**Background**

Schools and clubs teach children mechanics and programming with construction kits. A maker of metal construction sets wants a modular educational robot kit whose lead build is a desk-standing bird that flaps two bent wings. Pupils build it, program it, take it apart and use the pieces again in other robots, including small vehicles that reuse its drive.

**Goals**

- The wings beat 20 to 35 times a minute through at least 45°. Both reach each end of the stroke within 0.25 s of each other.
- Pupils can see how the movement is made and can change the stroke with hand tools.
- The bird starts to flap when a hand comes near its face.
- A child may hold a wing at any point of the stroke without damaging or overheating any piece.
- It runs for 4 hours on one charge at 7.4 V and 4 W.

**Constraints**

- Volume: 10,000 kits a year.
- Size in motion: at most 450 mm wide, 180 mm deep and 380 mm high. Mass: at most 850 g.
- It stands on a desk tilted 15° in any direction, and can be lifted by its top.
- Indoor use, on dry desks.
- Structural pieces must join the schools' existing parts, which have M4 holes at 8 mm pitch.
- The electronics must accept the schools' leads: 4P4C modular plugs for sensors, USB type B for programming, and a 5.5 × 2.1 mm barrel plug carrying 6 to 12 V.
- Price class: middle.
- Tooling money is limited, so pieces should recur within the build and serve other builds.
- Pupils do the assembly, with small spanners, hex keys and screwdrivers and without jigs.

# The design

**What the bird has to withstand**

Flapping is light work. A wing of two aluminium strips with its screws weighs about 29 g, and its weight turns the shoulder with about 0.03 N m. The heavy case is a child holding a wing while the motor pushes. That case sizes the pins and gears and calls for a current limit. The other demands are repeated rebuilding, lifting by the head, and a tilted desk.

**Turning into flapping**

A servo at each shoulder would give any stroke, but it needs two actuators and hides the movement in software. I choose one gearmotor, two cranks and two links, all in the open.

Every link length lies on the 8 mm grid except the fixed distance from crank axle to shoulder, which is √(8² + 72²) = 72.4 mm. The crank is 16 mm, the link 96 mm, and the wing is driven 48 mm from its shoulder. Shortest plus longest is 112 mm, less than 72.4 + 48 = 120.4 mm, so the crank turns right round. The wing then swings from 15.9° below level to 39.5° above, a 55° stroke. Moving the link's pin one hole out, to 56 mm, gives 45°.

**One pinion between two gears**

Two crank gears meshing with each other would counter-rotate and give exact mirror motion. With 56 teeth of module 1 their axles would lie 28 mm either side of centre. A pinion in line with them would then sit 60 mm out, beyond the uprights at 40 mm. I put the pinion in the middle instead, with an axle 32 mm to each side, so the motor stays central and every axle falls on a strip hole.

The price is that both gears turn the same way. The wings reach the top 17° of crank apart and the bottom 21° apart. At 27 rpm, 21° is 0.13 s.

The pinion has 8 teeth, so 188 rpm becomes 188/7 = 27 rpm. Contact ratio is 1.22 at 32.0 mm centres but only 1.03 at 32.2 mm, and the hole play allows that much. Pupils therefore push each axle toward the pinion before tightening it.

**Torque, and a held wing**

Two wings need about 2 × 0.03 × 0.6 = 0.04 N m at the cranks, where 0.6 is roughly the fastest wing movement per crank movement. The 25 mm gearmotor gives an estimated 0.08 N m at 0.4 A. Through 7:1 at 85 % that is 0.48 N m. The surplus is there for vehicles.

The driver limits current to 0.5 A, where the motor gives about 0.108 N m, or 0.64 N m at the crank. At mid-stroke that puts 0.64/0.016 = 40 N into one link. The link runs in front of the gear, because it must cross the head of the axle screw. Two 3 mm spacers leave 2.2 mm there.

This makes the wing pin long: 22 mm from the link's middle to the wing's face. Bending at the thread root is 40 × 22.1/3.04 = 290 MPa, so the kit's screws are class 10.9. Near the ends of the stroke the crank and link line up and the force rises well above 40 N.

**A trunk behind the controller**

Uprights running from the feet to the head would pass through the controller case, which is wider than their 80 mm spacing. I stand one channel upright behind the case as a spine. A second channel crosses it to carry the case, a third is the hip and a fourth the waist. All four are the same 100 mm piece.

Two slotted posts rise from the waist and carry the uprights. The head strip and the drive strip tie the uprights into a ladder. Two 129 mm foot channels and two 23-hole strips form the base. The battery sits on the rear strip to balance the wings, gears and controller in front.

**Few tools, many pieces**

- **Strips:** twelve per kit in four lengths, blanked from 4 mm 5052-H32 aluminium, drilled 4.2 mm and anodised.
- **Channels:** six in two lengths, stamped and folded from 1.5 mm 5052-H32. Some holes are tapped in the sheet itself, which saves nuts in closed corners but gives only two turns of thread. Those screws take 0.7 N m at most.
- **Posts:** sawn from a 6063-T6 extrusion, because the profile gives the slot and, at tapping size, the screw ports.
- **Motor bracket:** 2 mm 5052-H32 from a progressive die. It adapts the motor's two M3 holes at 17 mm to the M4 grid and carries the gear guard.
- **Gear guard:** cut from 2 mm clear polycarbonate sheet, which needs no mould.
- **Gears and spacers:** moulded. The crank gears are acetal and run on brass bushes. The pinion is glass-filled nylon and the spacers plain nylon.
- **Cases:** a black ABS base and a clear polycarbonate cover, so pupils see the board. The battery case is flame-retardant PC-ABS with two closed-end brass inserts, so a long screw stops on brass before it reaches a cell.

**Sensing, power and leads**

The face is a 40 kHz ultrasonic ranger with two 16 mm transducers 40 mm apart as eyes. The main board carries four 4P4C jacks, USB type B, a barrel socket and the motor bridges. Two 3000 mAh 18650 cells with a protection board give 7.4 V.

The sensor's flat cable drops behind the gears to its jack. The motor pair runs down the back to a screw-terminal plug. The battery lead is pinched between ribs in both halves of its case. No lead crosses a moving joint.

Motor, cells, connectors, bushes, standoffs, rubber feet and M4 hardware are bought. The motor, pinion and axle screws carry a locking patch.

**Building it and taking it apart**

The order is feet and cross strips, rubber feet, trunk, waist with posts, uprights and head strip, then the motor on its drive strip. The inner wings pivot next. Each crank goes on as a unit with its link and pins, both cranks up and outward. The pinion slides in from the front, the mesh is set, the gear guard goes on with two screws, and the outer wings are clamped at equal angles. Sensor, controller, battery and plugs come last, and the gears are turned once by hand. The controller comes off with four screws and the battery with two.

**Check against the brief**

- **Beat rate:** to be tested. It is 27 a minute at the motor's rated speed, but flapping draws only about 0.13 A. At the full 7.4 V the motor would then turn at 188 × (7.4 − 0.13 × 6.2)/(7.4 − 0.4 × 6.2) = 252 rpm, or 36 beats a minute. The kit's program therefore gives it 80 % of the pack's voltage. By the same sum that makes 28 beats at 7.4 V, 32 with full cells at 8.4 V and 22 at 6 V. A school's 12 V supply would make 48, so above 9 V the program must be set to 50 %, which makes 20 to 28.
- **Stroke:** met, 55° against 45°.
- **Wings together:** met, 21/360 × 60/20 = 0.18 s apart at the slowest allowed beat, against 0.25 s.
- **Visible and adjustable:** met by moving the wing pin from 48 to 56 mm, which cuts the stroke from 55° to 45°. The wings then reach the bottom 34° apart, which stays within 0.25 s only from 23 beats a minute up. The gear's inner holes can't serve as cranks here, because a pin's nut would strike the screws that hold the drive strip.
- **Starts for a hand:** to be tested.
- **Held wing:** missed. At mid-stroke the pin holds, at 290 MPa against about 900 MPa yield, but near the stroke's ends it could bend. Each link needs a spring that gives way below 900 × 3.04/22.1 = 124 N, and its travel has to be worked out. A wing held at its tip loads the elbow with about 1 N m against bolt friction alone, so the elbow may slip, and the tightening torque that holds it has to be found. The pinion's teeth carry 0.108/0.004 = 27 N, and their root stress is still to be worked out.
- **Motor heat:** to be tested. A stalled motor of 6.2 Ω turns 0.5² × 6.2 = 1.6 W into heat, slightly more than the 7.4 × 0.4 − 0.08 × 19.7 = 1.4 W at rated load. The current limit must therefore come down to 0.47 A, which makes 0.47² × 6.2 = 1.4 W, and the limiter must be confirmed on the first board.
- **Running time:** met. Cells of 2200 mAh would give 2.2 × 7.4/4 = 4.1 h when new, a margin of only 2 %, and would fall short with age. The 3000 mAh cells are the same size and cost more, but still give 0.8 × 3.0 × 7.4/4 = 4.4 h when worn to 80 %.
- **Size:** met, 402 mm wide, 157 mm deep and 338 mm high at the widest and highest points of the stroke, against 450, 180 and 380 mm.
- **Mass:** not shown. The estimate of 780 g is only 8 % under the 850 g allowed, so the pieces must be added up and the first kit weighed.
- **Tilt:** to be tested. The centre of mass lies about 42 mm behind the middle of the front rubber feet and 102 mm up, so it tips only at about 22°. Not sliding at 15° takes a friction coefficient of 0.27, which the bare 1.5 mm edges of anodised sheet may not reach, and pads would find no hold on them. Two rubber feet with M4 studs are therefore bolted into each foot channel and reach 2 mm below its edges. They have to be tried on a tilted desk.
- **Lifting by the top:** met. With the head held level, what hangs from the waist joint weighs under 850 g and lies less than 27 mm behind it. The joint's two screws sit at least 2.5 mm from the edge it tips about. Each then takes under 8.3 × 27/2.5/2 = 45 N, and the thread is good for about 1 kN.
- **M4 grid and leads:** the grid is met by 4.2 mm holes at 8 mm, the leads only for USB plugs with a grip up to 14 mm thick. A thicker USB grip would touch the waist channel, and the buyer must say whether any school's is thicker. A straight barrel plug would have only 24 mm above the desk, so the kit needs a short adapter lead with an angled plug, which isn't among its pieces yet.
- **Hand tools, shared pieces:** met. The fasteners take 6 and 7 mm spanners, a 2.5 mm hex key or a screwdriver, and eighteen strips and channels come in six kinds.
- **Repeated rebuilding:** to be tested. Two-turn threads and locking patches wear, and any that fail early need nuts or spare screws.
- **Price class and tooling:** not costed. Pieces, moulds and dies must be priced for 10,000 kits a year before release.

The gears are open so that they can be watched, but small fingers could then reach the meshes. A clear plate 12 mm wide covers the pinion and both meshes, 4.1 mm in front of the gears. Two columns of the kit's spacers carry it from the motor bracket. They stand between the gears, 16 mm above and below the pinion's axle, and leave √(32² + 16²) − 28.5 − 3.5 = 3.8 mm to each gear. The links' ends pass 32 − 16 − 4.7 − 6 = 5.3 mm clear of the plate's sides.

Two places remain to be tried with a test finger before release. Behind the gears the pinion's end is bare, with 7.3 mm between it and each column. And a finger on a gear's face can be pressed between a crank pin and the plate's edge, which pass 6.5 mm apart. If the test finger enters, the pinion's rear end needs a cover and the cranks need a clear screen in front of them, since a wider plate would only tighten the gap at the pins.

The model that follows has no sprung links yet, and it can't be released without them.

design.py (build123d, millimetres) builds the pieces and their assembly, and ends with product, the parts list, where each made piece names the folder of its shop programs. Its other words: bodies: what moves as one, the first standing still; joins: how the copies of a body hold; joints: a tree, each at 0 in the pose drawn; loops: pins that close a linkage; couples: gears, screws, belts and cables; cables: drawn only; order: each copy with the way it comes from, and how far; show: about six seconds of the product at work; yearly: how many are made in a year; spec: the ratings, loads, sizes and flows of such a product; drives: what moves each axis; tools: tool points with their payload. Part 1 of 2:

FILE: design.py
"""Flapping bird of a modular robot kit: one gearmotor, two crank gears, two four-bar wings."""
from functools import cache
from math import acos, atan2, cos, degrees, hypot, pi, radians, sin, tan

from build123d import *


# ---- The kit's grid, strips and spacers
GRID = 8
HOLE = 4.2  # passes M4
M4 = 4
M4_CORE = 3.3
HEX_AF = 7
HEAD_H = 3
STRIP_W = 9.4
STRIP_T = 4
SHORT_HOLES, MIDDLE_HOLES, LONG_HOLES, BASE_HOLES = 13, 16, 19, 23
SPACER_D = 7
THIN_SPACER, LONG_SPACER = 3, 10
WASHER_D, WASHER_BORE, WASHER_T = 9, 4.3, 0.8  # ISO 7089 M4
NUT_H = 3.2
STANDOFF_AF, STANDOFF_L = 6, 8  # the kit's M4 brass standoff
LEAD_IN = 0.3  # at the mouths of holes and bores
TUMBLED_EDGE = 0.4
PLAY = 0.1  # each side of a strip that swings, set by its lock nut
DRAFT = 1
FINE_DRAFT = 0.6
SHUT_OFF_DRAFT = 3  # where the halves of a mould close on each other

# ---- Folded channels
SHEET = 1.5
BEND_R = 1.5
FOLD = SHEET + BEND_R
CHANNEL_W = 30
CHANNEL_H = 9.5
BODY_END, FOOT_END = 10, 8.5  # from the last slot to the end face
FLANGE_HOLE = 5.5  # from the web's outer face
CORNER_SEAM = 0.3  # between an end flange and the side flanges
END_TAB_W = CHANNEL_W - 2 * (SHEET + CORNER_SEAM)
MITRE_ANGLES = (10, 45)  # between these angles of its fold a side runs out to the end face; a pinhole relief stays where the folds meet
WINDOW_D = 8
STATION = 2 * GRID
BODY_STATIONS, FOOT_STATIONS = 6, 8
BODY_L = (BODY_STATIONS - 1) * STATION + 2 * BODY_END
RUBBER_FOOT_D, RUBBER_FOOT_H, RUBBER_FOOT_STUD = 10, 10, 10  # stock buffer; it stands under a foot channel's web

# ---- Slotted posts
POST_W, POST_T = 24, 8
POST_L = 40
POST_SLOT_DEPTH = 6
POST_MOUTH = 4.8
POST_RIDGES, POST_RIDGE_PITCH = 7, 0.7  # the slot's walls take an M4 thread
POST_GROOVE_W, POST_GROOVE_DEPTH = 3, 0.6
POST_TAP = 10

# ---- Where the frame stands
FOOT_X = 10 * GRID
HIP_BOLT_X = 5 * GRID
GEAR_X = 4 * GRID
UPRIGHT_X = GEAR_X + GRID
WAIST_Y = POST_T / 2 + GRID
SPINE_Y = WAIST_Y + CHANNEL_W / 2
FRONT_STRIP_Y = SPINE_Y + FLANGE_HOLE
REAR_STRIP_Y = FRONT_STRIP_Y + 4 * STATION
FOOT_Y = FRONT_STRIP_Y + GRID
HIP_Y = FRONT_STRIP_Y + GRID
FOOT_TOP = RUBBER_FOOT_H + SHEET
BASE_TOP = FOOT_TOP + STRIP_T
HIP_TOP = BASE_TOP + CHANNEL_H
SPINE_Z = HIP_TOP + BODY_L / 2
CASE_Z = SPINE_Z - STATION
WAIST_BOLT_Z = HIP_TOP + BODY_L - BODY_END
WAIST_TOP = WAIST_BOLT_Z + FLANGE_HOLE
UPRIGHT_Z = WAIST_TOP + 1.5 * GRID
GEAR_Z = UPRIGHT_Z + 4 * GRID
HEAD_Z = UPRIGHT_Z + (MIDDLE_HOLES - 1) * GRID
SHOULDER_Z = HEAD_Z - 2 * GRID

# ---- Gears
MODULE = 1
PRESSURE_ANGLE = 20
SHIFT = 0.4  # added to the pinion, taken from the gear
BACKLASH = 0.16
GEAR_TEETH, PINION_TEETH = 56, 8
RATIO = GEAR_TEETH / PINION_TEETH
GEAR_D, PINION_D = 57, 10.4
GEAR_W = 5.8
GEAR_WEB = 2
RIM_SLOPE, ROSE_SLOPE = 20, 8  # the walls of the front pocket
BUSH_D, BUSH_L, BUSH_FLANGE_D, BUSH_FLANGE = 6, 6, 9, 1  # stock flanged bush 4 x 6
GEAR_BORE = BUSH_D + 0.15  # running play for acetal
RIM_R, DENT_R, DENTS = 24.3, 22, 8
DENT_TIP, DENT_ROOT, DENT_H = 2.8, 7.4, 3
PIP_D, PIP_H, PIP_R = 1.6, 0.3, 18.2
ROSE_R = 11.2
PETAL = [(11, 2.6), (16.5, 4.4), (21.6, 1.7)]  # radius and half width
BOSS_AF = 7.6
SMALL_HOLE_D, SMALL_HOLE_R = 3, 6.4
CRANK = 2 * GRID
SEAT_PLAY = 0.04
GEAR_DEDENDUM, PINION_DEDENDUM = 1.25, 1.1
PINION_FLANGE_D, PINION_FLANGE = 10.4, 1.8
PINION_LEAD_IN, PINION_GAP = 0.8, 0.6  # at the teeth's rear end

# ---- Gearmotor, size 25, with the long shaft: pilot 7, two M3 at 17, 4 mm D shaft
MOTOR_D, GEARBOX_L, MOTOR_L = 25, 21, 52
MOTOR_PILOT, MOTOR_PILOT_L, MOTOR_BOLTS = 7, 1.8, 17
SHAFT_D, SHAFT_FLAT, SHAFT_L, SHAFT_FLAT_L = 4, 1.6, 20, 12
MOTOR_CAP, MOTOR_LEAD_X = 4, 8
MOTOR_RPM = 188
BRACKET_R, BRACKET_W, BRACKET_DROP = 14, 25, 27.5
BRACKET_T, BRACKET_BEND_R = 2, 2
BRACKET_FOLD = BRACKET_T + BRACKET_BEND_R
BRACKET_LIP = 12
BRACKET_SLOT_Z, BRACKET_SLOT_L = 17.3, 4  # one thickness clear of the fold
BRACKET_HOLE = 3.2

# ---- Layers from the posts' front faces forward
WING_Y = -STRIP_T - WASHER_T - PLAY
MOTOR_Y = -STRIP_T + BRACKET_T
DRIVE_Y = -2 * STRIP_T  # the front of the strip that carries motor and axles; the mesh is set within its holes' play before the screws are tightened
LINK_Y = WING_Y - STRIP_T - 2 * LONG_SPACER - PLAY
GEAR_FRONT = LINK_Y + PLAY + 2 * THIN_SPACER
BUSH_Y = DRIVE_Y - STANDOFF_L - BUSH_FLANGE
PIN_HEAD_Y = LINK_Y - STRIP_T - PLAY
PINION_FRONT = GEAR_FRONT - 0.4
PINION_SEAT = MOTOR_Y - SHAFT_L - PINION_FRONT  # from the teeth's front end to the shaft's tip
PINION_W = DRIVE_Y - HEAD_H - PINION_GAP - PINION_FRONT
SENSOR_Y = -2 * THIN_SPACER
GEAR_GUARD_W, GEAR_GUARD_T, GEAR_GUARD_PORT = 12, 2, 6  # the port clears the head of the pinion's screw
GEAR_GUARD_Y = -STRIP_T - 2 * LONG_SPACER - THIN_SPACER
GEAR_GUARD_BOLTS = [(0, -2 * GRID), (0, 2 * GRID)]  # from the pinion's axis, between the gears

LINK = (SHORT_HOLES - 1) * GRID
ROCKER = 6 * GRID
INNER_WING = (MIDDLE_HOLES - 1) * GRID
ELBOW_HOLE = 3 * GRID
CRANK_ANGLE = 9 * 360 / GEAR_TEETH
OUTER_ANGLE = -58.5


def polar(r, angle):
    return r * cos(radians(angle)), r * sin(radians(angle))


def beyond(point, r, angle):
    return point[0] + polar(r, angle)[0], point[1] + polar(r, angle)[1]


SHOULDER = (UPRIGHT_X, SHOULDER_Z)
CRANK_PIN = beyond((GEAR_X, GEAR_Z), CRANK, CRANK_ANGLE)
DIAGONAL = hypot(CRANK_PIN[0] - UPRIGHT_X, CRANK_PIN[1] - SHOULDER_Z)
WING_ANGLE = degrees(atan2(CRANK_PIN[1] - SHOULDER_Z, CRANK_PIN[0] - UPRIGHT_X) + acos((DIAGONAL**2 + ROCKER**2 - LINK**2) / (2 * DIAGONAL * ROCKER)))
WING_PIN = beyond(SHOULDER, ROCKER, WING_ANGLE)
ELBOW = beyond(SHOULDER, INNER_WING, WING_ANGLE)
WING_TIP = beyond(ELBOW, (LONG_HOLES - 1) * GRID - ELBOW_HOLE, OUTER_ANGLE)
LINK_ANGLE = degrees(atan2(WING_PIN[1] - CRANK_PIN[1], WING_PIN[0] - CRANK_PIN[0]))

# ---- Controller case: x to the right, y up, z forward from the back of the main board
PCB = 1.6
CASE_Y = -3.5  # the USB socket's axis lies 7.5 before the waist, which a plug's grip passes
CASE_W, CASE_H, CASE_R = 104, 76, 7
DECK_Z, BASE_BACK, EAR_BACK = -5, -17.5, CASE_Y - SPINE_Y
BASE_WALL = 2.1
LOBE_H, LOBE_ROOT, LOBE_X, LOBE_DROP = 44, 29, 34, 4
EAR_ROOT, EAR_TIP = 19, 11.5
LOBE_BLEND, EAR_BLEND = 3, 4
EAR_HOLE_Z = EAR_BACK + FLANGE_HOLE
CASE_SCREWS = [(-46, 31), (46, 31), (46, -31)]
BOARD_RESTS = [(-46, -31.5), (-15, -32), (17.5, -32), (-7.5, 31), (17, 31), (-5, 5)]
COVER_WALL, COVER_BLEND = 1.8, 1
RIDGE_Z, PANEL_Z, SIDE_Z, CHIN_Z, BROW_Z, CORNER_Z = 25, 19.5, 16, 14.6, 13.5, 9.8
RIDGE_X, RIDGE_TOP, RIDGE_BOTTOM = 41.5, 17.5, -22
PANEL_X, PANEL_BOTTOM, PANEL_TOP, PANEL_R, PANEL_SLOPE = 36, -9.5, 24, 7, 3.5
CORNER_Y, CHIN_Y = 20.5, -26.5
RIBS, RIB_PITCH, RIB_Y = 11, 3.6, -2
GILLS, GILL_PITCH, GILL_W, GILL_LEAN = 5, 12.8, 6.4, 4.5
GROOVE = 0.6
STUD_D, STUD_BORE, STUD_H, STUD_Y = 4.8, 3.2, 1.7, 7  # toy brick studs on the 8 mm grid
LIP_W, LIP_T, LIP_H = 30, 1.5, 3
TAPPING_PILOT, TAPPING_CLEAR, TAPPING_WELL = 1.8, 2.5, 5

# ---- Main board and what stands on it
MAIN_W, MAIN_H = 98, 69
JACK_W, JACK_L, JACK_H = 10.2, 12.4, 14
JACK_X, JACK_PITCH, JACK_Y = 23.3, 12.3, 33.4
JACKS = [(JACK_X - k * JACK_PITCH, JACK_Y) for k in range(4)]
JACK_PEG_Y = 6  # behind the mouth
RJ_W, RJ_H, RJ_L, RJ_DEPTH, RJ_AXIS = 7.7, 6.6, 13, 10, 6
USB_AT = (-29, 35.6)  # a seated plug's grip stops 2.9 from the mouth, outside the cover
USB_LEG_X, USB_LEG_Y, USB_LEG_D = 6, 10.3, 2.3  # the shell's two legs, behind the mouth
USB_W, USB_L, USB_H = 12, 16.5, 10.9  # USB type B
JACK_PORT_W, USB_PORT_W, BARREL_PORT_W = 9.3, 12, 10.2  # the cover's ports, at their sills
BUTTON_AT, BUTTON_H = (-43, 25.3), 9.5
SWITCH_AT = (36, 31.5)
BARREL_AT = (38.7, -34.5)
BARREL_AXIS = 6.5  # 5.5 x 2.1 barrel plug
TERMINAL_PITCH, TERMINAL_W, TERMINAL_L, TERMINAL_H = 3.81, 16.2, 9.2, 7.2
TERMINAL_X, TERMINAL_Y = 25.6, -33.6
TERMINAL_PIN_Y = 8  # behind the mouth
PORT_SILL = PCB - 0.4
TERMINALS = [(TERMINAL_X - k * TERMINAL_W, TERMINAL_Y) for k in range(5)]
MOTOR_PLUG_AT = (TERMINAL_X + TERMINAL_PITCH, TERMINAL_Y)
PIN_PITCH, PIN, SOCKET_H, HEADER_H = 2.54, 0.64, 8.5, 2.5
FINE_PITCH, FINE_PIN, FINE_SOCKET_H, FINE_HEADER_H = 2, 0.5, 4.3, 2
CONTACT_GRIP = 0.04
PROCESSOR_AT, PROCESSOR_W, PROCESSOR_H, PROCESSOR_ROWS, PROCESSOR_PINS = (-5.3, 5.5), 32, 29, 25, 12
RESET_AT, RESET_HOLE = (-12.5, -1), 2  # on the processor module
PORT_X, PORT_Y = 18.4, 7  # the two long sockets, either side of the processor
MODULE_W, MODULE_ROWS = 13.6, 4 * PIN_PITCH
SLOT_Y = -16.2
SLOTS = [(11.6 - k * TERMINAL_W, SLOT_Y) for k in range(4)]
LAMP_AT, LIGHT_AT, BUZZER_AT = (40.5, 11.5), (40.5, -2.5), SLOTS[0]
RADIO_AT, RADIO_ROWS = (-37.2, 11.3), 7 * PIN_PITCH
CROSS_SOCKETS = [(25.3, 17.5), (27.5, -12.3)]
BULK_CAP_AT, DRIVER_CAP_AT = (28.7, -4.8), (37, -16.6)
OUTPUT_CAP_AT = (19, -2.8)
CAPS_AT = [(x, y - 2) for x, y in SLOTS[1:]]
SOUNDER_Y = 1
MODULE_Z = PCB + SOCKET_H + HEADER_H
PROCESSOR_Z = PCB + FINE_SOCKET_H + FINE_HEADER_H
PORT_SOCKETS = [(PROCESSOR_AT[0] + s * PORT_X, PORT_Y) for s in (-1, 1)]
MODULE_SOCKETS = [(x + s * MODULE_ROWS / 2, y) for x, y in [LAMP_AT, LIGHT_AT, *SLOTS] for s in (-1, 1)]
RADIO_SOCKETS = [(RADIO_AT[0] + s * RADIO_ROWS / 2, RADIO_AT[1]) for s in (-1, 1)]
PROCESSOR_SOCKETS = [(PROCESSOR_AT[0], PROCESSOR_AT[1] + s * PROCESSOR_ROWS / 2) for s in (1, -1)]

# ---- Ultrasonic sensor: the origin is its middle mounting hole
SENSOR_W, SENSOR_H, SENSOR_R = 100, 24, 3
SENSOR_TAB_ROOT, SENSOR_TAB_TIP, SENSOR_TAB_DROP = 17, 11.5, 4.6
EYE_X, EYE_Y, EYE_D, EYE_H = 20, 16, 16, 9.5
EYE_PINS, EYE_PIN_D = 10, 1
RING_D, RING_BORE, RING_H = 18.6, 16.3, 3.5
EYE_LAMP_R, LAMP_ROOM, RING_SEAT = 6.2, 1.1, 2.7  # two lamps under each ring's prism
PEG_X, PEG_D = 3.8, 3.2
SENSOR_JACK_Y = 13.5

# ---- Battery case: x along it, the origin in its middle
PACK_L, PACK_W, PACK_H, PACK_FLAT, PACK_WALL = 100, 48, 27, 32, 1.8
SEAM_ROOT, SEAM_TOP, SEAM_H = 21.4, 17, 7
PACK_BOLT_X = 2 * GRID
PACK_SCREWS = [(42.5, 10), (-42.5, -10)]
INSERT_AF, INSERT_L, INSERT_THREAD, INSERT_BOSS_D = 6, 6, 4.6, 10
CELL_D, CELL_L, CELL_CAP = 18.4, 65.2, 0.2  # flat-top 18650, largest size
CELL_ROOM = CELL_L + 0.5
CELL_X, CELL_Y, CELL_Z = -1.5, 9.5, 1
CRADLE_X, CRADLE_T = 25, 1.2
GUARD_X, GUARD_W, GUARD_H, GUARD_T = 36, 28, 17, 1
POCKET_L, POCKET_W, POCKET_TOP = 4.5, 6.6, 4
TAB_T, TAB_W, TAB_L = 0.3, 6, 10
LEAD_X, LEAD_D, GROMMET_D = 40, 3.4, 5.4
JAWS_Y, JAW_W, JAW_GAP = (-14, -10.5), 5, 2.6  # the cord grip pinches the lead by a quarter
PACK_Z = BASE_TOP + PACK_H / 2

ON_BASE = (Align.CENTER, Align.CENTER, Align.MIN)
UNDER = (Align.CENTER, Align.CENTER, Align.MAX)
SIDES = (-1, 1)


# ======== Strips, channels, posts and bracket
def strip_holes(count):
    return [(k * GRID, 0) for k in range(count)]


def strip(count):
    """A round-ended strip; the origin is its first hole."""
    span = (count - 1) * GRID
    with BuildPart() as part:
        with BuildSketch():
            with Locations((span / 2, 0)):
                SlotCenterToCenter(span, STRIP_W)
        extrude(amount=STRIP_T)
        fillet(part.edges().filter_by(Plane.XY), TUMBLED_EDGE)
        with Locations(*[(x, y, STRIP_T) for x, y in strip_holes(count)]):
            CounterSinkHole(HOLE / 2, HOLE / 2 + LEAD_IN, counter_sink_angle=90)
    return part.part


def make_short_strip():
    return strip(SHORT_HOLES)


def make_middle_strip():
    return strip(MIDDLE_HOLES)


def make_long_strip():
    return strip(LONG_HOLES)


def make_base_strip():
    return strip(BASE_HOLES)


def channel_layout(stations):
    """Length, and the x of the slots, of the tapped stations and of the large holes."""
    xs = [(k - (stations - 1) / 2) * STATION for k in range(stations)]
    end, tapped = (BODY_END, [-GRID, GRID]) if stations == BODY_STATIONS else (FOOT_END, [])
    return xs[-1] - xs[0] + 2 * end, [x for x in xs if x not in tapped], tapped, [x + GRID for x in xs[:-1]]


def u_section(width):
    with BuildSketch() as section:
        for wall, mode in ((0, Mode.ADD), (SHEET, Mode.SUBTRACT)):
            with Locations((0, CHANNEL_H + FOLD)):
                RectangleRounded(width - 2 * wall, 2 * (CHANNEL_H + FOLD - wall), FOLD - wall, mode=mode)
        Rectangle(width, 2 * CHANNEL_H, mode=Mode.INTERSECT)
    return section.sketch


def corner_mitres(length, end):
    """What is cut off one end of the web and the side folds, so that they close up to the end flange."""
    with BuildPart() as part:
        for x, angle in zip((length / 2 - FOLD, length / 2), MITRE_ANGLES):
            centre = (CHANNEL_W / 2 - FOLD, FOLD)
            half = [centre, beyond(centre, 4 * FOLD, angle - 90)]
            with BuildSketch(Plane.YZ.offset(end * x)):
                Polygon(*half[::-1], *[(-y, z) for y, z in half], align=None)
        loft(ruled=True)
    return part.part


def channel(stations):
    """A tray folded up on four sides, with closed corners; its web lies on z = 0."""
    length, slots, tapped, windows = channel_layout(stations)
    with BuildPart() as part:
        extrude(Plane.YZ * u_section(CHANNEL_W), amount=length / 2, both=True)
        for s in SIDES:
            add(corner_mitres(length, s), mode=Mode.SUBTRACT)
        extrude(Plane.XZ * u_section(length), amount=CHANNEL_W / 2 - FOLD, both=True)
        with BuildSketch(Plane.XY.offset(FOLD)):  # past their folds, the end flanges fill the room between the sides
            with GridLocations(length - SHEET, 1, 2, 1):
                Rectangle(SHEET, END_TAB_W)
        extrude(amount=CHANNEL_H - FOLD)
        with BuildSketch():
            with Locations(*[(x, 0) for x in windows]):
                Circle(WINDOW_D / 2)
            with Locations(*[(x, s * (GRID + CHANNEL_W / 4)) for x in slots for s in SIDES]):
                SlotCenterToCenter(CHANNEL_W / 2, HOLE, rotation=90)
            for x in tapped:
                with Locations((x, GRID), (x, -GRID)):
                    Circle(HOLE / 2)
        extrude(amount=FLANGE_HOLE, mode=Mode.SUBTRACT)
        for s in SIDES:
            with BuildSketch(Plane.XZ.offset(s * CHANNEL_W / 2)):
                with Locations(*[(x, FLANGE_HOLE) for x in slots]):
                    Circle(HOLE / 2)
                for x in tapped:
                    with Locations((x, FLANGE_HOLE)):
                        Circle(M4 / 2)
            extrude(amount=-s * FOLD, mode=Mode.SUBTRACT)
            with BuildSketch(Plane.YZ.offset(s * length / 2)):
                with Locations((0, FLANGE_HOLE)):
                    Circle(HOLE / 2)
                    with GridLocations(2 * GRID, 1, 2, 1):
                        Circle(M4 / 2)
            extrude(amount=-s * FOLD, mode=Mode.SUBTRACT)
    return part.part


def make_body_channel():
    return channel(BODY_STATIONS)


def make_foot_channel():
    return channel(FOOT_STATIONS)


def post_section():
    """The extrusion, with its slot toward -y and two screw ports at the M4 core size."""
    with BuildSketch() as section:
        RectangleRounded(POST_W, POST_T, 0.5)
        lead = (POST_MOUTH - M4_CORE) / 2
        ridges = [((M4 if k % 2 else M4_CORE) / 2, lead - POST_T / 2 + k * POST_RIDGE_PITCH / 2) for k in range(2 * POST_RIDGES + 1)]
        half = [(POST_MOUTH / 2, -POST_T / 2), *ridges, (M4_CORE / 2, POST_SLOT_DEPTH - POST_T / 2)]
        Polygon(*half, *[(-x, y) for x, y in half[::-1]], align=None, mode=Mode.SUBTRACT)
        with GridLocations(POST_W, 1, 2, 1):
            RectangleRounded(2 * POST_GROOVE_DEPTH, POST_GROOVE_W, 0.4, mode=Mode.SUBTRACT)
        with GridLocations(2 * GRID, 1, 2, 1):
            Circle(M4_CORE / 2, mode=Mode.SUBTRACT)
    return section.sketch


POST_HOLES = [(s * GRID, GRID / 2 + k * GRID) for s in SIDES for k in range(POST_L // GRID)]


def make_post():
    with BuildPart() as part:
        extrude(post_section(), amount=POST_L)
        with BuildSketch(Plane.XZ):
            with Locations(*POST_HOLES):
                Circle(HOLE / 2)
        extrude(amount=POST_T, both=True, mode=Mode.SUBTRACT)
        with GridLocations(2 * GRID, 1, 2, 1):
            Cylinder(M4 / 2, POST_TAP, align=ON_BASE, mode=Mode.SUBTRACT)
    return part.part


BRACKET_BOLTS = [polar(MOTOR_BOLTS / 2, s * a) for s in SIDES for a in (45, 90, 135)]
BRACKET_THREADS = [(s * GRID, 0) for s in SIDES]


def make_motor_bracket():
    """Adapts the motor's M3 face to the kit's M4 grid. The face lies on z = 0 with the motor's axis at the origin; a folded lip stiffens the skirt."""
    with BuildPart() as part:
        with BuildSketch():
            Circle(BRACKET_R)
            Rectangle(BRACKET_W, BRACKET_DROP - BRACKET_FOLD, align=(Align.CENTER, Align.MAX))
            with Locations((0, GRID)):  # a tab for the gear guard's upper screw
                SlotCenterToCenter(2 * GRID, STRIP_W, rotation=90)
            Circle(MOTOR_PILOT / 2 + PLAY, mode=Mode.SUBTRACT)
            with Locations(*BRACKET_BOLTS):
                Circle(BRACKET_HOLE / 2, mode=Mode.SUBTRACT)
            with Locations(*BRACKET_THREADS):
                Circle(M4 / 2, mode=Mode.SUBTRACT)
            with Locations(*GEAR_GUARD_BOLTS):
                Circle(HOLE / 2, mode=Mode.SUBTRACT)
            with Locations(*[(s * GRID, -BRACKET_SLOT_Z) for s in SIDES]):
                SlotCenterToCenter(BRACKET_SLOT_L, HOLE, rotation=90, mode=Mode.SUBTRACT)
        extrude(amount=BRACKET_T)
        with BuildSketch(Plane.YZ):
            with Locations((BRACKET_FOLD - BRACKET_DROP, BRACKET_FOLD)):
                Circle(BRACKET_FOLD)
                Circle(BRACKET_BEND_R, mode=Mode.SUBTRACT)
                Rectangle(BRACKET_FOLD, BRACKET_FOLD, align=Align.MAX, mode=Mode.INTERSECT)
            with Locations((-BRACKET_DROP, BRACKET_FOLD)):
                Rectangle(BRACKET_T, BRACKET_LIP - BRACKET_FOLD, align=Align.MIN)
        extrude(amount=BRACKET_W / 2, both=True)
        fillet(part.edges().filter_by(Axis.Y).group_by(Axis.Z)[-1], BRACKET_BEND_R)
    return part.part


# ======== Gears and spacers
def teeth(count, shift, tip_d, dedendum):
    """An involute outline with a tooth on +x."""
    pitch_r, alpha = MODULE * count / 2, radians(PRESSURE_ANGLE)
    base_r, root_r = pitch_r * cos(alpha), pitch_r + (shift - dedendum) * MODULE
    thick = MODULE * (pi / 2 + 2 * shift * tan(alpha)) - BACKLASH / 2

    def half_angle(r):
        roll = acos(min(base_r / r, 1))
        return degrees(thick / (2 * pitch_r) + tan(alpha) - alpha - tan(roll) + roll)

    start = max(base_r, root_r)
    radii = [start + (tip_d / 2 - start) * f for f in (0, 0.45, 1)]
    with BuildSketch() as outline:
        with BuildLine():
            for k in range(count):
                at, step = k * 360 / count, 360 / count
                for s in SIDES:
                    ThreePointArc(*[polar(r, at + s * half_angle(r)) for r in radii])
                    if root_r < start:
                        Line(polar(root_r, at + s * half_angle(start)), polar(start, at + s * half_angle(start)))
                ThreePointArc(*[polar(tip_d / 2, at + s * half_angle(tip_d / 2)) for s in (-1, 0, 1)])
                ThreePointArc(*[polar(root_r, at + a) for a in (half_angle(start), step / 2, step - half_angle(start))])
        make_face()
    return outline.sketch


def rim_inside():
    """One dent points into each gap between a petal and a boss."""
    with BuildSketch() as pocket:
        Circle(RIM_R)
        with PolarLocations(DENT_R, DENTS, start_angle=180 / DENTS):
            Polygon((0, -DENT_TIP / 2), (DENT_H, -DENT_ROOT / 2), (DENT_H, DENT_ROOT / 2), (0, DENT_TIP / 2), align=None, mode=Mode.SUBTRACT)
    return pocket.sketch


def rosette(petals):
    """The hub with its four bosses, and on the front its four petals."""
    with BuildSketch() as rose:
        Circle(ROSE_R)
        with PolarLocations(CRANK, 4):
            RegularPolygon(BOSS_AF / 2, 6, major_radius=False, rotation=0)
            Rectangle(CRANK - GRID, BOSS_AF, align=(Align.MAX, Align.CENTER))
        with PolarLocations(hypot(GRID, GRID), 4, start_angle=45):
            Circle(HOLE / 2 + 1.2)
        if petals:
            with PolarLocations(0, 4, start_angle=45):
                Polygon(*[(r, -w) for r, w in PETAL], *PETAL[::-1], align=None)
    return rose.sketch


def back_pocket():
    with BuildSketch() as pocket:
        Circle(RIM_R)
        add(rosette(False), mode=Mode.SUBTRACT)
    return pocket.sketch


def make_crank_gear():
    """The front face is z = 0, the crank hole lies on +x."""
    sink = (GEAR_W - GEAR_WEB) / 2
    with BuildPart() as part:
        extrude(teeth(GEAR_TEETH, -SHIFT, GEAR_D, GEAR_DEDENDUM), amount=-GEAR_W)
        extrude(rim_inside(), amount=-sink, taper=RIM_SLOPE, mode=Mode.SUBTRACT)
        extrude(rosette(True), amount=-sink, taper=-ROSE_SLOPE)
        extrude(Pos(0, 0, -GEAR_W) * back_pocket(), amount=sink, dir=(0, 0, 1), mode=Mode.SUBTRACT)
        with BuildSketch(Plane.XY.offset(sink - GEAR_W)):  # the petals are cored from behind
            with PolarLocations(PETAL[1][0], 4, start_angle=45):
                Polygon((-1.4, -2), (0, -2.5), (3.2, -0.8), (3.2, 0.8), (0, 2.5), (-1.4, 2), align=None)
        extrude(amount=sink, mode=Mode.SUBTRACT)
        Hole(GEAR_BORE / 2)
        for r, start, d in ((GRID, 0, HOLE), (CRANK, 0, HOLE), (hypot(GRID, GRID), 45, HOLE), (SMALL_HOLE_R, 45, SMALL_HOLE_D)):
            with PolarLocations(r, 4, start_angle=start):
                Hole(d / 2)
        with Locations((0, 0, -sink)):  # a pip on the web before every second dent
            with PolarLocations(PIP_R, DENTS // 2, start_angle=-180 / DENTS):
                Cylinder(PIP_D / 2, PIP_H, align=ON_BASE)
    return part.part


def d_section(d, flat):
    with BuildSketch() as section:
        Circle(d / 2)
        with Locations((flat, 0)):
            Rectangle(d, d, align=(Align.MIN, Align.CENTER), mode=Mode.SUBTRACT)
    return section.sketch


def make_pinion():
    """The teeth run back from the flange at z = 0, with the shaft's flat under them."""
    r, bore = PINION_D / 2, (SHAFT_D + SEAT_PLAY) / 2
    with BuildPart() as part:
        extrude(teeth(PINION_TEETH, SHIFT, PINION_D, PINION_DEDENDUM), amount=PINION_W, dir=(0, 0, -1), taper=FINE_DRAFT)
        with BuildSketch(Plane.XZ):  # lead-ins for the two meshes and the shaft
            with Locations((0, -PINION_W)):
                Polygon((r - PINION_LEAD_IN, 0), (r, 0), (r, PINION_LEAD_IN), align=None)
                Polygon((0, 0), (bore + LEAD_IN, 0), (0, bore + LEAD_IN), align=None)
        revolve(axis=Axis.Z, mode=Mode.SUBTRACT)
        Cylinder(PINION_FLANGE_D / 2, PINION_FLANGE, align=ON_BASE)
        fillet(part.edges().sort_by(Axis.Z)[-1], 0.6)
        extrude(Pos(0, 0, -PINION_SEAT) * d_section(2 * bore, SHAFT_FLAT + SEAT_PLAY / 2), amount=PINION_SEAT - PINION_W, taper=-FINE_DRAFT, mode=Mode.SUBTRACT)
        Hole(1.4)
    return part.part


def spacer(length):
    with BuildPart() as part:
        with BuildSketch():
            Circle(SPACER_D / 2)
        extrude(amount=length, taper=FINE_DRAFT)
        Cone(HOLE / 2 + length * tan(radians(FINE_DRAFT)), HOLE / 2, length, align=ON_BASE, mode=Mode.SUBTRACT)
        with Locations((0, 0, length)):
            Cone(HOLE / 2 - LEAD_IN, HOLE / 2 + LEAD_IN, 2 * LEAD_IN, align=UNDER, mode=Mode.SUBTRACT)
    return part.part


def make_thin_spacer():
    return spacer(THIN_SPACER)


def make_long_spacer():
    return spacer(LONG_SPACER)


def make_gear_guard():
    """A clear plate that keeps fingers out of the pinion's two meshes; its back is z = 0."""
    with BuildPart() as part:
        with BuildSketch():
            SlotCenterToCenter(4 * GRID, GEAR_GUARD_W, rotation=90)
            Circle(GEAR_GUARD_PORT / 2, mode=Mode.SUBTRACT)
            with Locations(*GEAR_GUARD_BOLTS):
                Circle(HOLE / 2, mode=Mode.SUBTRACT)
        extrude(amount=GEAR_GUARD_T)
    return part.part


# ======== Controller case
def prism(plane, points, reach=150, blend=0):
    """A polygon drawn out both ways from its plane."""
    with BuildPart() as part:
        with BuildSketch(plane) as outline:
            Polygon(*points, align=None)
            if blend:
                fillet(outline.vertices(), blend)
        extrude(amount=reach, both=True)
    return part.part


def base_form(wall):
    """The base's outside, or with a wall the room that is open to the back."""
    half_w = BODY_L / 2 + BASE_WALL - wall + tan(radians(FINE_DRAFT)) * (BASE_BACK - 1 - EAR_BACK + 1)
    grow = tan(radians(FINE_DRAFT)) * (DECK_Z - EAR_BACK + 1)
    lobe, waist, shift = LOBE_H - wall + grow, CASE_H / 2 - wall + grow, 0.45 * wall
    quarter = [(half_w, lobe), (LOBE_X + shift, lobe), (LOBE_ROOT + shift, waist)]
    upper = quarter + [(-x, y) for x, y in quarter[::-1]]
    with BuildPart() as part:
        with BuildSketch(Plane.XY.offset(EAR_BACK - 1)) as plan:
            Polygon(*upper, *[(-x, -y) for x, y in upper], align=None)
            fillet(plan.vertices().filter_by(lambda v: abs(v.X) > half_w - 1), CASE_R + 2 - wall)
            fillet(plan.vertices().filter_by(lambda v: abs(abs(v.X) - LOBE_X - shift) < PLAY), LOBE_BLEND + BASE_WALL - wall)
            fillet(plan.vertices().filter_by(lambda v: abs(abs(v.X) - LOBE_ROOT - shift) < PLAY), LOBE_BLEND + wall)
        extrude(amount=DECK_Z - wall - EAR_BACK + 1, taper=FINE_DRAFT)
        if wall:
            fillet(part.edges().group_by(Axis.Z)[-1], wall / 3)
        for s in SIDES:
            edge, top = CASE_H / 2 + 0.6 - 0.3 * wall, DECK_Z - wall
            run = LOBE_H - CASE_H / 2
            add(prism(Plane.YZ, [(s * (edge - run), top + LOBE_DROP), (s * (edge + 2 * run), top - 2 * LOBE_DROP), (s * (edge + 2 * run), top + LOBE_DROP)]), mode=Mode.SUBTRACT)
    return part.part


def behind_base():
    """All that lies behind the base's rim and its two ears."""
    rim = [(70, BASE_BACK), (EAR_ROOT, BASE_BACK), (EAR_TIP, EAR_BACK)]
    return prism(Plane.YZ, [(70, -60), *rim, *[(-y, z) for y, z in rim[::-1]], (-70, -60)], blend=EAR_BLEND)


def make_case_base():
    lean = -DECK_Z * tan(radians(DRAFT))
    with BuildPart() as part:
        add(base_form(0))
        add(behind_base(), mode=Mode.SUBTRACT)
        add(base_form(BASE_WALL), mode=Mode.SUBTRACT)
        with Locations(*[(x, y, DECK_Z) for x, y in CASE_SCREWS]):  # standoffs with sunk screw heads
            Cone(TAPPING_WELL / 2 + 1.2, TAPPING_WELL / 2 + 1.2 - lean, -DECK_Z, align=ON_BASE)
        with Locations(*[(x, y, -BASE_WALL) for x, y in CASE_SCREWS]):
            Cylinder(TAPPING_CLEAR / 2, 10, mode=Mode.SUBTRACT)
            Cone(TAPPING_WELL / 2, TAPPING_WELL / 2 - lean, -DECK_Z, align=UNDER, mode=Mode.SUBTRACT)
        with Locations(*[(x, y, DECK_Z) for x, y in BOARD_RESTS]):
            Cone(1, 1 - lean, -DECK_Z, align=ON_BASE)
        with BuildSketch(Plane.YZ):
            with Locations(*[(k * GRID, EAR_HOLE_Z) for k in (-1, 0, 1)]):
                Circle(HOLE / 2)
        extrude(amount=CASE_W, both=True, mode=Mode.SUBTRACT)
    return part.part


def side_slope(wall, side):
    """What is cut off one side of the cover, down a round shoulder."""
    top, foot = (RIDGE_X - 0.2 * wall, RIDGE_Z - wall), (CASE_W / 2 + 0.3 - 0.9 * wall, SIDE_Z - 1 - 0.4 * wall)
    crown = ((top[0] + foot[0]) / 2 + 1.2, (top[1] + foot[1]) / 2 + 1.2)
    with BuildSketch(Plane.XZ) as section:
        with BuildLine():
            ThreePointArc(*[(side * x, z) for x, z in (top, crown, foot)])
            Polyline(*[(side * x, z) for x, z in (foot, (70, foot[1]), (70, 40), (top[0], 40), top)])
        make_face()
    return section.sketch


def cover_form(wall):
    """The cover's outside, or with a wall the room inside it."""
    with BuildPart() as part:
        with BuildSketch(Plane.XY.offset(DECK_Z)):
            RectangleRounded(CASE_W - 2 * wall, CASE_H - 2 * wall, CASE_R - wall)
        extrude(amount=RIDGE_Z - DECK_Z - wall, taper=DRAFT)
        for s in SIDES:
            extrude(side_slope(wall, s), amount=CASE_H, both=True, mode=Mode.SUBTRACT)
        brow = [(RIDGE_TOP - 0.6 * wall, RIDGE_Z), (CORNER_Y - 0.6 * wall, PANEL_Z), (PANEL_TOP - 0.2 * wall, PANEL_Z), (CASE_H / 2 + 1 - 0.2 * wall, BROW_Z - 0.5)]
        chin = [(RIDGE_BOTTOM + 0.7 * wall, RIDGE_Z), (CHIN_Y + 0.7 * wall, CHIN_Z), (-CASE_H, CHIN_Z)]
        for line in (brow, chin):
            add(prism(Plane.YZ, [*[(y, z - wall) for y, z in line], (line[-1][0], 40), (line[0][0], 40)]), mode=Mode.SUBTRACT)
        with BuildPart(mode=Mode.SUBTRACT) as panel:  # the sunk panel
            with BuildSketch(Plane.XY.offset(PANEL_Z - wall)):
                with Locations((0, PANEL_BOTTOM - 0.55 * wall)):
                    RectangleRounded(2 * PANEL_X + 1.1 * wall, CASE_H, PANEL_R + 0.55 * wall, align=(Align.CENTER, Align.MIN))
            extrude(amount=10, taper=-degrees(atan2(PANEL_SLOPE, RIDGE_Z - PANEL_Z)))
            if not wall:
                fillet(panel.edges().group_by(Axis.Z)[0], COVER_BLEND)
        for s in SIDES:  # the low corners over the button and the switch
            with BuildSketch(Plane.XY.offset(CORNER_Z - wall)):
                with Locations((s * (PANEL_X + 2 + 15), CORNER_Y + 1.5 + 15)):
                    RectangleRounded(30 + 2 * wall, 30 + 2 * wall, 2 + wall)
            extrude(amount=16, taper=-4, mode=Mode.SUBTRACT)
        for z in (CORNER_Z, CHIN_Z, RIDGE_Z):
            fillet(part.edges().filter_by(Plane.XY).filter_by_position(Axis.Z, z - wall - PLAY, z - wall + PLAY), wall / 2 if wall else COVER_BLEND)
        if wall:  # the room's sloping corners, at the ends of the shoulders and round the brow
            fillet(part.edges().filter_by(GeomType.ELLIPSE).filter_by(lambda e: abs(e.center().X) > RIDGE_X and e.center().Z > PANEL_Z - 1), wall / 2)
            fillet(part.edges().filter_by(lambda e: e.center().Y > PANEL_TOP + 1 and e.center().Z > CORNER_Z + 2), wall / 2)
    return part.part


def switch_notch():
    with BuildPart() as part:
        with BuildSketch(Plane.XY.offset(DECK_Z)):
            with Locations((SWITCH_AT[0], CASE_H / 2)):
                Rectangle(7.6, 6)
        extrude(amount=PCB + 4.2 - DECK_Z, taper=SHUT_OFF_DRAFT)
    return part.part


def ports():
    """The cover's ports, open to the front and to the edge. Each is listed by its middle, width, inner end and way out."""
    terminals = (TERMINALS[0][0] + TERMINALS[-1][0]) / 2, len(TERMINALS) * TERMINAL_W + 0.2
    rows = [(x, JACK_PORT_W, PANEL_TOP + 1.1, 1) for x, _ in JACKS]
    rows += [(USB_AT[0], USB_PORT_W, USB_AT[1] - 1.1, 1), (*terminals, CHIN_Y - 0.1, -1), (BARREL_AT[0], BARREL_PORT_W, 3 - CASE_H / 2, -1)]
    with BuildPart() as part:
        for x, width, y, way in rows:
            with BuildSketch(Plane.XY.offset(PORT_SILL)):
                with Locations((x, y + way * 10)):
                    Rectangle(width, 20)
            extrude(amount=RIDGE_Z - PORT_SILL, taper=-SHUT_OFF_DRAFT)
    return part.part


def make_case_cover():
    edge = CASE_H / 2
    with BuildPart() as part:
        add(cover_form(0))
        for s in SIDES:  # grooves over both shoulders
            with BuildPart(mode=Mode.SUBTRACT):
                for k in range(RIBS):
                    extrude(Pos(0, RIB_Y + (k - (RIBS - 1) / 2) * RIB_PITCH, -GROOVE) * side_slope(0, s), amount=RIB_PITCH / 5, both=True)
        with BuildSketch(Plane.XY.offset(RIDGE_Z)):  # slanted gills
            low, high = RIDGE_BOTTOM - 1, PANEL_BOTTOM - PANEL_SLOPE + 0.5
            with GridLocations(GILL_PITCH, 1, GILLS, 1):
                Polygon(*[(x * GILL_W / 2 + lean * GILL_LEAN / 2, y) for x, lean, y in ((-1, -1, low), (1, -1, low), (1, 1, high), (-1, 1, high))], align=None)
        extrude(amount=-GROOVE, mode=Mode.SUBTRACT)
        add(cover_form(COVER_WALL), mode=Mode.SUBTRACT)
        with BuildSketch(Plane.XY.offset(PANEL_Z)):
            with Locations((0, STUD_Y)):
                with GridLocations(GRID, GRID, 4, 2):
                    Circle(STUD_D / 2)
                    Circle(STUD_BORE / 2, mode=Mode.SUBTRACT)
        extrude(amount=STUD_H)
        for x, y in CASE_SCREWS:  # posts that clamp the board
            top = (CORNER_Z if y > 0 else CHIN_Z) - COVER_WALL
            with BuildSketch(Plane.XY.offset(PCB)):
                with Locations((x, y)):
                    Circle(2.2)
            extrude(amount=top - PCB + 0.3, taper=-FINE_DRAFT)
            with Locations((x, y, PCB)):
                Cone(TAPPING_PILOT / 2, TAPPING_PILOT / 2 - 0.1, max(top - PCB - 2, 6.8), align=ON_BASE, mode=Mode.SUBTRACT)
        for s in SIDES:  # lips that lap over the base
            lip = [(edge - 0.5, DECK_Z), (edge + 0.15, DECK_Z), (edge + 0.2, DECK_Z - LIP_H), (edge + LIP_T, DECK_Z - LIP_H), (edge + LIP_T + 0.1, DECK_Z), (edge + LIP_T, DECK_Z + LIP_H), (edge - 0.5, DECK_Z + LIP_H)]
            add(prism(Plane.YZ, [(s * y, z) for y, z in lip], LIP_W / 2))
        add(ports(), mode=Mode.SUBTRACT)
        add(switch_notch(), mode=Mode.SUBTRACT)
        with Locations((*BUTTON_AT, CORNER_Z)):
            Hole(2.4)
        with Locations(Pos(*PROCESSOR_AT, PANEL_Z) * Pos(*RESET_AT)):  # a pin reaches the reset button
            Hole(RESET_HOLE / 2)
    return part.part


# ======== Circuit boards, bare
def plain_board(width, height, radius, holes=()):
    with BuildPart() as part:
        with BuildSketch():
            RectangleRounded(width, height, radius)
            for at, d in holes:
                with Locations(at):
                    Circle(d / 2, mode=Mode.SUBTRACT)
        extrude(amount=PCB)
    return part.part


JACK_PEGS = [(x + s * PEG_X, y - JACK_PEG_Y) for x, y in JACKS for s in SIDES]


def make_main_board():
    legs = [((USB_AT[0] + s * USB_LEG_X, USB_AT[1] - USB_LEG_Y), USB_LEG_D) for s in SIDES]
    return plain_board(MAIN_W, MAIN_H, 3, [(at, TAPPING_CLEAR) for at in CASE_SCREWS] + [(at, PEG_D) for at in JACK_PEGS] + legs)


def make_processor_board():
    return plain_board(PROCESSOR_W, PROCESSOR_H, 2)


def make_module_board():
    return plain_board(MODULE_W, MODULE_W, 1)


SENSOR_HOLES = [*[(k * GRID, 0, HOLE) for k in (-1, 0, 1)], *[(s * PEG_X, EYE_Y, PEG_D) for s in SIDES]]


def make_sensor_board():
    low, high = EYE_Y - SENSOR_H / 2, EYE_Y + SENSOR_H / 2
    half = [(SENSOR_TAB_TIP, -SENSOR_TAB_DROP), (SENSOR_TAB_ROOT, low), (SENSOR_W / 2, low), (SENSOR_W / 2, high)]
    with BuildPart() as part:
        with BuildSketch() as outline:
            Polygon(*half, *[(-x, y) for x, y in half[::-1]], align=None)
            fillet(outline.vertices(), SENSOR_R)
            for x, y, d in SENSOR_HOLES:
                with Locations((x, y)):
                    Circle(d / 2, mode=Mode.SUBTRACT)
        extrude(amount=PCB)
    return part.part


# ======== Battery case
def pack_form(wall, side):
    """The six-sided outside, or with a wall the room; the ends are drafted for the half on that side."""
    slant = hypot(PACK_H, PACK_W - PACK_FLAT) / PACK_H
    point, top = PACK_W / 2 - wall * slant, PACK_H / 2 - wall
    flat = point - top * (PACK_W - PACK_FLAT) / PACK_H
    end, lean = PACK_L / 2 - wall, side * PACK_H * tan(radians(FINE_DRAFT))
    with BuildPart() as part:
        with BuildSketch(Plane.YZ) as section:
            Polygon((point, 0), (flat, top), (-flat, top), (-point, 0), (-flat, -top), (flat, -top), align=None)
            fillet(section.vertices().filter_by(lambda v: abs(v.Y) > 1), 3 - wall)
        extrude(amount=PACK_L, both=True)
        add(prism(Plane.XZ, [(end + lean, -PACK_H), (end - lean, PACK_H), (lean - end, PACK_H), (-lean - end, -PACK_H)]), mode=Mode.INTERSECT)
        ends = [e for f in part.faces().sort_by(Axis.X)[:: len(part.faces()) - 1] for e in f.edges()]
        if wall:
            fillet(ends, wall / 3)
        else:
            chamfer(ends, 0.6)
    return part.part


def past_seam(side):
    """All that lies above (1) or below (-1) the seam between tray and lid."""
    seam = [(60, 0), (SEAM_ROOT, 0), (SEAM_TOP, SEAM_H)]
    return prism(Plane.YZ, [(60, side * 50), *seam, *[(-y, z) for y, z in seam[::-1]], (-60, side * 50)])


def lead_hole():
    with BuildPart() as part:
        with BuildSketch(Plane.XZ.offset(PACK_FLAT / 2 + 2)):
            with Locations((LEAD_X, 0)):
                Circle(GROMMET_D / 2)
        extrude(amount=PACK_W)
    return part.part


def cell_bay():
    with BuildPart() as part:
        with BuildSketch(Plane.YZ):
            with Locations((-CELL_Y, CELL_Z), (CELL_Y, CELL_Z)):
                Circle(CELL_D / 2 + PLAY)
        extrude(amount=PACK_L, both=True)
    return part.part


def insert_form():
    """A hexagon with a waist, below z = 0: the plastic round it takes the torque and the pull."""
    with BuildPart() as part:
        with BuildSketch():
            RegularPolygon(INSERT_AF / 2, 6, major_radius=False)
        extrude(amount=-INSERT_L)
        with BuildSketch(Plane.XY.offset(-INSERT_L / 2)):
            Circle(INSERT_AF)
            Circle(INSERT_AF / 2 - 0.4, mode=Mode.SUBTRACT)
        extrude(amount=INSERT_L / 6, both=True, mode=Mode.SUBTRACT)
    return part.part


INSERTS = [Pos(s * PACK_BOLT_X, 0, -PACK_H / 2) * Rot(180, 0, 0) for s in SIDES]


def pack_half(side):
    """A shell with two cradles for the cells, half of the lead's hole and one side of its cord grip."""
    floor = side * (PACK_H / 2 - PACK_WALL / 2)
    with BuildPart() as part:
        add(pack_form(0, side))
        add(pack_form(PACK_WALL, side), mode=Mode.SUBTRACT)
        add(past_seam(-side), mode=Mode.SUBTRACT)
        with BuildPart():
            with BuildSketch(Plane.XY.offset(CELL_Z + side * 5)):
                with Locations((CELL_X - CRADLE_X, 0), (CELL_X + CRADLE_X, 0)):
                    Rectangle(CRADLE_T, PACK_FLAT - 6)
            extrude(amount=floor - CELL_Z - side * 5, taper=-FINE_DRAFT)
            add(cell_bay(), mode=Mode.SUBTRACT)
        with BuildSketch(Plane.XY.offset(side * JAW_GAP / 2)):
            with Locations(*[(LEAD_X, y) for y in JAWS_Y]):
                Rectangle(JAW_W, CRADLE_T)
        extrude(amount=floor - side * JAW_GAP / 2, taper=-FINE_DRAFT)
        add(lead_hole(), mode=Mode.SUBTRACT)
    return part.part


def make_battery_tray():
    floor = PACK_WALL - PACK_H / 2
    with BuildPart() as part:
        add(pack_half(-1))
        with BuildSketch():  # wells for the lid's screws
            with Locations(*PACK_SCREWS):
                Circle(TAPPING_WELL / 2 + 1.2)
        extrude(amount=floor - 0.3, taper=-FINE_DRAFT)
        with BuildSketch(Plane.XY.offset(-BASE_WALL)):
            with Locations(*PACK_SCREWS):
                Circle(TAPPING_WELL / 2)
        extrude(amount=-PACK_H / 2, taper=-FINE_DRAFT, mode=Mode.SUBTRACT)
        with Locations(*PACK_SCREWS):
            Cylinder(TAPPING_CLEAR / 2, 10, mode=Mode.SUBTRACT)
        with BuildPart():  # bosses moulded over the two inserts
            with BuildSketch(Plane.XY.offset(floor + INSERT_L)):
                with GridLocations(2 * PACK_BOLT_X, 1, 2, 1):
                    Circle(INSERT_BOSS_D / 2)
            extrude(amount=-INSERT_L - 0.2, taper=-FINE_DRAFT)
            add(cell_bay(), mode=Mode.SUBTRACT)
        on_floor = part.edges().filter_by(Plane.XY).filter_by_position(Axis.Z, floor - PLAY, floor + PLAY)
        fillet(on_floor.filter_by(lambda e: abs(abs(e.center().X) - PACK_BOLT_X) < INSERT_BOSS_D / 2 + PLAY), PACK_WALL / 3)
        with Locations(*INSERTS):
            add(insert_form(), mode=Mode.SUBTRACT)
        with BuildSketch(Plane.XY.offset(CELL_Z - 4)):  # end stops for the cells
            with Locations((CELL_X, 0)):
                with GridLocations(CELL_ROOM + CRADLE_T, 2 * CELL_Y, 2, 2):
                    Rectangle(CRADLE_T, 6)
        extrude(amount=floor - CELL_Z + 3.8, taper=-FINE_DRAFT)
        with BuildSketch(Plane.XY.offset(floor + 2.8)):  # a groove for the protection board
            with Locations((GUARD_X, 0)):
                Rectangle(GUARD_T + 2 * CRADLE_T, GUARD_W + 2 * CRADLE_T)
                Rectangle(GUARD_T + 0.3, GUARD_W + 0.4, mode=Mode.SUBTRACT)
        extrude(amount=-3)
        with BuildSketch(Plane.XY.offset(POCKET_TOP)):  # walls behind the end holes keep a screw off the live parts
            with PolarLocations(PACK_L / 2 - PACK_WALL + 0.5, 2):
                Rectangle(POCKET_L + CRADLE_T, POCKET_W + 2 * CRADLE_T, align=(Align.MAX, Align.CENTER))
                Rectangle(POCKET_L, POCKET_W, align=(Align.MAX, Align.CENTER), mode=Mode.SUBTRACT)
        extrude(amount=floor - POCKET_TOP - 0.2, taper=-FINE_DRAFT)
        with BuildSketch(*[Plane.YZ.offset(s * PACK_L / 2) for s in SIDES]):  # a hole in each end
            Circle(HOLE / 2)
        extrude(amount=PACK_WALL + 0.5, both=True, mode=Mode.SUBTRACT)
    return part.part


def make_battery_lid():
    roof = PACK_H / 2 - PACK_WALL
    with BuildPart() as part:
        add(pack_half(1))
        with BuildSketch():
            with Locations(*PACK_SCREWS):
                Circle(2.4)
        extrude(amount=roof + 0.3, taper=-FINE_DRAFT)
        with Locations(*PACK_SCREWS):
            Cone(TAPPING_PILOT / 2, TAPPING_PILOT / 2 - 0.1, roof - 2, align=ON_BASE, mode=Mode.SUBTRACT)
        with BuildSketch(Plane.XY.offset(roof + 0.2)):  # holds the protection board down
            with Locations((GUARD_X, 0)):
                with GridLocations(1, GUARD_W / 2, 1, 2):
                    Rectangle(5, CRADLE_T)
        extrude(amount=GUARD_H - 2 * roof - 0.1, taper=FINE_DRAFT)
        with BuildSketch(Plane.XY.offset(PACK_H / 2)):  # chevrons for the thumb
            with Locations((-PACK_L / 2 + 18, 0)):
                with GridLocations(5, 1, 3, 1):
                    Polygon((-2, 0), (0.5, -6), (2.3, -6), (-0.2, 0), (2.3, 6), (0.5, 6), align=None)
        extrude(amount=-0.4, mode=Mode.SUBTRACT)
        with BuildSketch(Plane.XY.offset(SEAM_H + 2)):  # nail nick, open to the top
            with Locations((-PACK_L / 2, 0)):
                Rectangle(1.1, 5.5)
        extrude(amount=PACK_H / 2, taper=-2, mode=Mode.SUBTRACT)
    return part.part


def cell_strip(length):
    """Strip that is spot-welded to a cell's end."""
    with BuildPart() as part:
        with BuildSketch():
            RectangleRounded(length, TAB_W, 1)
        extrude(amount=TAB_T)
    return part.part


def make_cell_bridge():
    return cell_strip(2 * CELL_Y + TAB_W)


def make_cell_tab():
    return cell_strip(TAB_L)


# ======== Bought parts
def hexagon(height):
    """7 across flats, with both faces chamfered."""
    with BuildPart() as part:
        with BuildSketch():
            RegularPolygon(HEX_AF / 2, 6, major_radius=False)
        extrude(amount=height)
        with BuildSketch(Plane.XZ):
            Polygon((0, 0), (3.3, 0), (4.2, 0.5), (4.2, height - 0.5), (3.3, height), (0, height), align=None)
        revolve(axis=Axis.Z, mode=Mode.INTERSECT)
    return part.part

@cache
def make_screw(length):
    """The kit's M4 screw: a hexagon head with a 2.5 socket."""
    with BuildPart() as part:
        add(hexagon(HEAD_H))
        Cylinder(M4 / 2, length, align=UNDER)
        chamfer(part.edges().sort_by(Axis.Z)[0], 0.4)
        with BuildSketch(Plane.XY.offset(HEAD_H)):
            RegularPolygon(1.25, 6, major_radius=False)
        extrude(amount=-2.2, mode=Mode.SUBTRACT)
    return part.part


def make_nut(locking=False):
    with BuildPart() as part:
        add(hexagon(NUT_H))
        if locking:
            with Locations((0, 0, NUT_H)):
                Cone(3.3, 2.8, 1.8, align=ON_BASE)
        Cylinder(M4 / 2, 12, mode=Mode.SUBTRACT)
    return part.part


def make_standoff():
    """Threaded M4 right through. On each axle screw one sets the gear out from the strip, and one is the nut, slim enough to lie beside the upright;
    on each hip screw one fills the channel's depth; on each screw of the gear guard one is the nut, slim enough to lie beside the motor."""
    with BuildPart() as part:
        with BuildSketch():
            RegularPolygon(STANDOFF_AF / 2, 6, major_radius=False)
        extrude(amount=STANDOFF_L)
        chamfer(part.edges().filter_by(Plane.XY), 0.15)
        Hole(M4 / 2)
    return part.part


def make_rubber_foot():
    """A rubber buffer above z = 0 and its M4 stud below, like a screw's head and shank."""
    with BuildPart() as part:
        Cylinder(RUBBER_FOOT_D / 2, RUBBER_FOOT_H, align=ON_BASE)
        chamfer(part.edges().filter_by(GeomType.CIRCLE), 0.5)  # clears the inside of the channel's fold
        Cylinder(M4 / 2, RUBBER_FOOT_STUD, align=UNDER)
        chamfer(part.edges().sort_by(Axis.Z)[0], 0.4)
    return part.part


def make_flanged_bush():
    """The gear's axle: a journal below z = 0 and a flange above. Its screw clamps it, and the gear runs on it."""
    with BuildPart() as part:
        Cylinder(BUSH_FLANGE_D / 2, BUSH_FLANGE, align=ON_BASE)
        Cylinder(BUSH_D / 2, BUSH_L, align=UNDER)
        chamfer(part.edges().sort_by(Axis.Z)[0], LEAD_IN)
        Hole((M4 + SEAT_PLAY) / 2)
    return part.part


def make_washer():
    with BuildPart() as part:
        Cylinder(WASHER_D / 2, WASHER_T, align=ON_BASE)
        Hole(WASHER_BORE / 2)
    return part.part


def make_pan_screw(d, length, head_d, head_h):
    with BuildPart() as part:
        Cylinder(head_d / 2, head_h, align=ON_BASE)
        fillet(part.edges().sort_by(Axis.Z)[-1], head_h / 2)
        Cylinder(d / 2, length, align=UNDER)
        chamfer(part.edges().sort_by(Axis.Z)[0], d / 8)
        with BuildSketch(Plane.XY.offset(head_h)):
            Rectangle(head_d / 2, d / 4)
            Rectangle(d / 4, head_d / 2)
        extrude(amount=-0.6 * head_h, mode=Mode.SUBTRACT)
    return part.part


def make_insert():
    """Closed at the far end: a screw that is too long stops on brass and can't reach the cells."""
    with BuildPart() as part:
        add(insert_form())
        Hole(M4 / 2, INSERT_THREAD)
    return part.part


def make_motor():
    """Gearbox, can and the end cap that holds its leads, behind the face at z = 0."""
    with BuildPart() as part:
        Cylinder(MOTOR_D / 2, GEARBOX_L, align=UNDER)
        Cylinder(MOTOR_D / 2 - 0.3, MOTOR_L, align=UNDER)
        with Locations((0, 0, -MOTOR_L)):
            Cylinder(MOTOR_D / 2 - 0.6, MOTOR_CAP, align=UNDER)
        chamfer(part.edges().sort_by(Axis.Z)[0], 0.8)
        Cylinder((MOTOR_PILOT - SEAT_PLAY) / 2, MOTOR_PILOT_L, align=ON_BASE)
        chamfer(part.edges().sort_by(Axis.Z)[-1], LEAD_IN)
        with GridLocations(1, MOTOR_BOLTS, 1, 2):
            Cylinder(1.5, 6, align=UNDER, mode=Mode.SUBTRACT)
        with GridLocations(MOTOR_BOLTS, 1, 2, 1):  # the gearbox's own two screws lie sunk
            Cylinder(2.7, 0.6, align=UNDER, mode=Mode.SUBTRACT)
        Cylinder(SHAFT_D / 2 + 0.02, 16, mode=Mode.SUBTRACT)
        with Locations((0, 0, -8)):
            Cylinder(5.1, 2.2, align=UNDER, mode=Mode.SUBTRACT)
    return part.part


def make_motor_shaft():
    """The output shaft with its last wheel, and M2.5 in its end."""
    with BuildPart() as part:
        with Locations((0, 0, -8.1)):
            Cylinder(5, 2, align=UNDER)
            Cylinder(SHAFT_D / 2, 8.1 + SHAFT_L - SHAFT_FLAT_L, align=ON_BASE)
        extrude(d_section(SHAFT_D, SHAFT_FLAT), amount=SHAFT_L)
        with Locations((0, 0, SHAFT_L)):
            Cylinder(1.25, 8, align=UNDER, mode=Mode.SUBTRACT)
    return part.part


def make_transducer():
    with BuildPart() as part:
        Cylinder(EYE_D / 2, EYE_H, align=ON_BASE)
        fillet(part.edges().sort_by(Axis.Z)[-1], 0.6)
        with Locations((0, 0, EYE_H)):
            Cylinder(6.4, 5, align=UNDER, mode=Mode.SUBTRACT)
        with Locations((0, 0, EYE_H - 5)):
            Cone(1.2, 3.8, 2, align=ON_BASE)
        with Locations((0, 0, EYE_H - 4.4)):
            Cone(0.5, 3.4, 1.4, align=ON_BASE, mode=Mode.SUBTRACT)
        with GridLocations(1, EYE_PINS, 1, 2):
            Cylinder(EYE_PIN_D / 2, RING_SEAT, align=UNDER)
    return part.part


def make_light_ring():
    """Clear collar that carries a transducer. Its shelf lies over two RGB lamps, and its 45 degree face turns their light out to the rim."""
    inner, land = EYE_LAMP_R - 0.5, 0.4
    prism_top = inner + RING_SEAT - LAMP_ROOM - land
    with BuildPart() as part:
        with BuildSketch(Plane.XZ) as section:
            Polygon((RING_BORE / 2, 0), (RING_D / 2, 0), (RING_D / 2, RING_H), (RING_BORE / 2, RING_H), (RING_BORE / 2, RING_SEAT),
                    (prism_top, RING_SEAT), (inner, LAMP_ROOM + land), (inner, LAMP_ROOM), (RING_BORE / 2, LAMP_ROOM), align=None)
            chamfer(section.vertices().group_by(Axis.Y)[-1], LEAD_IN)
        revolve(axis=Axis.Z)
    return part.part
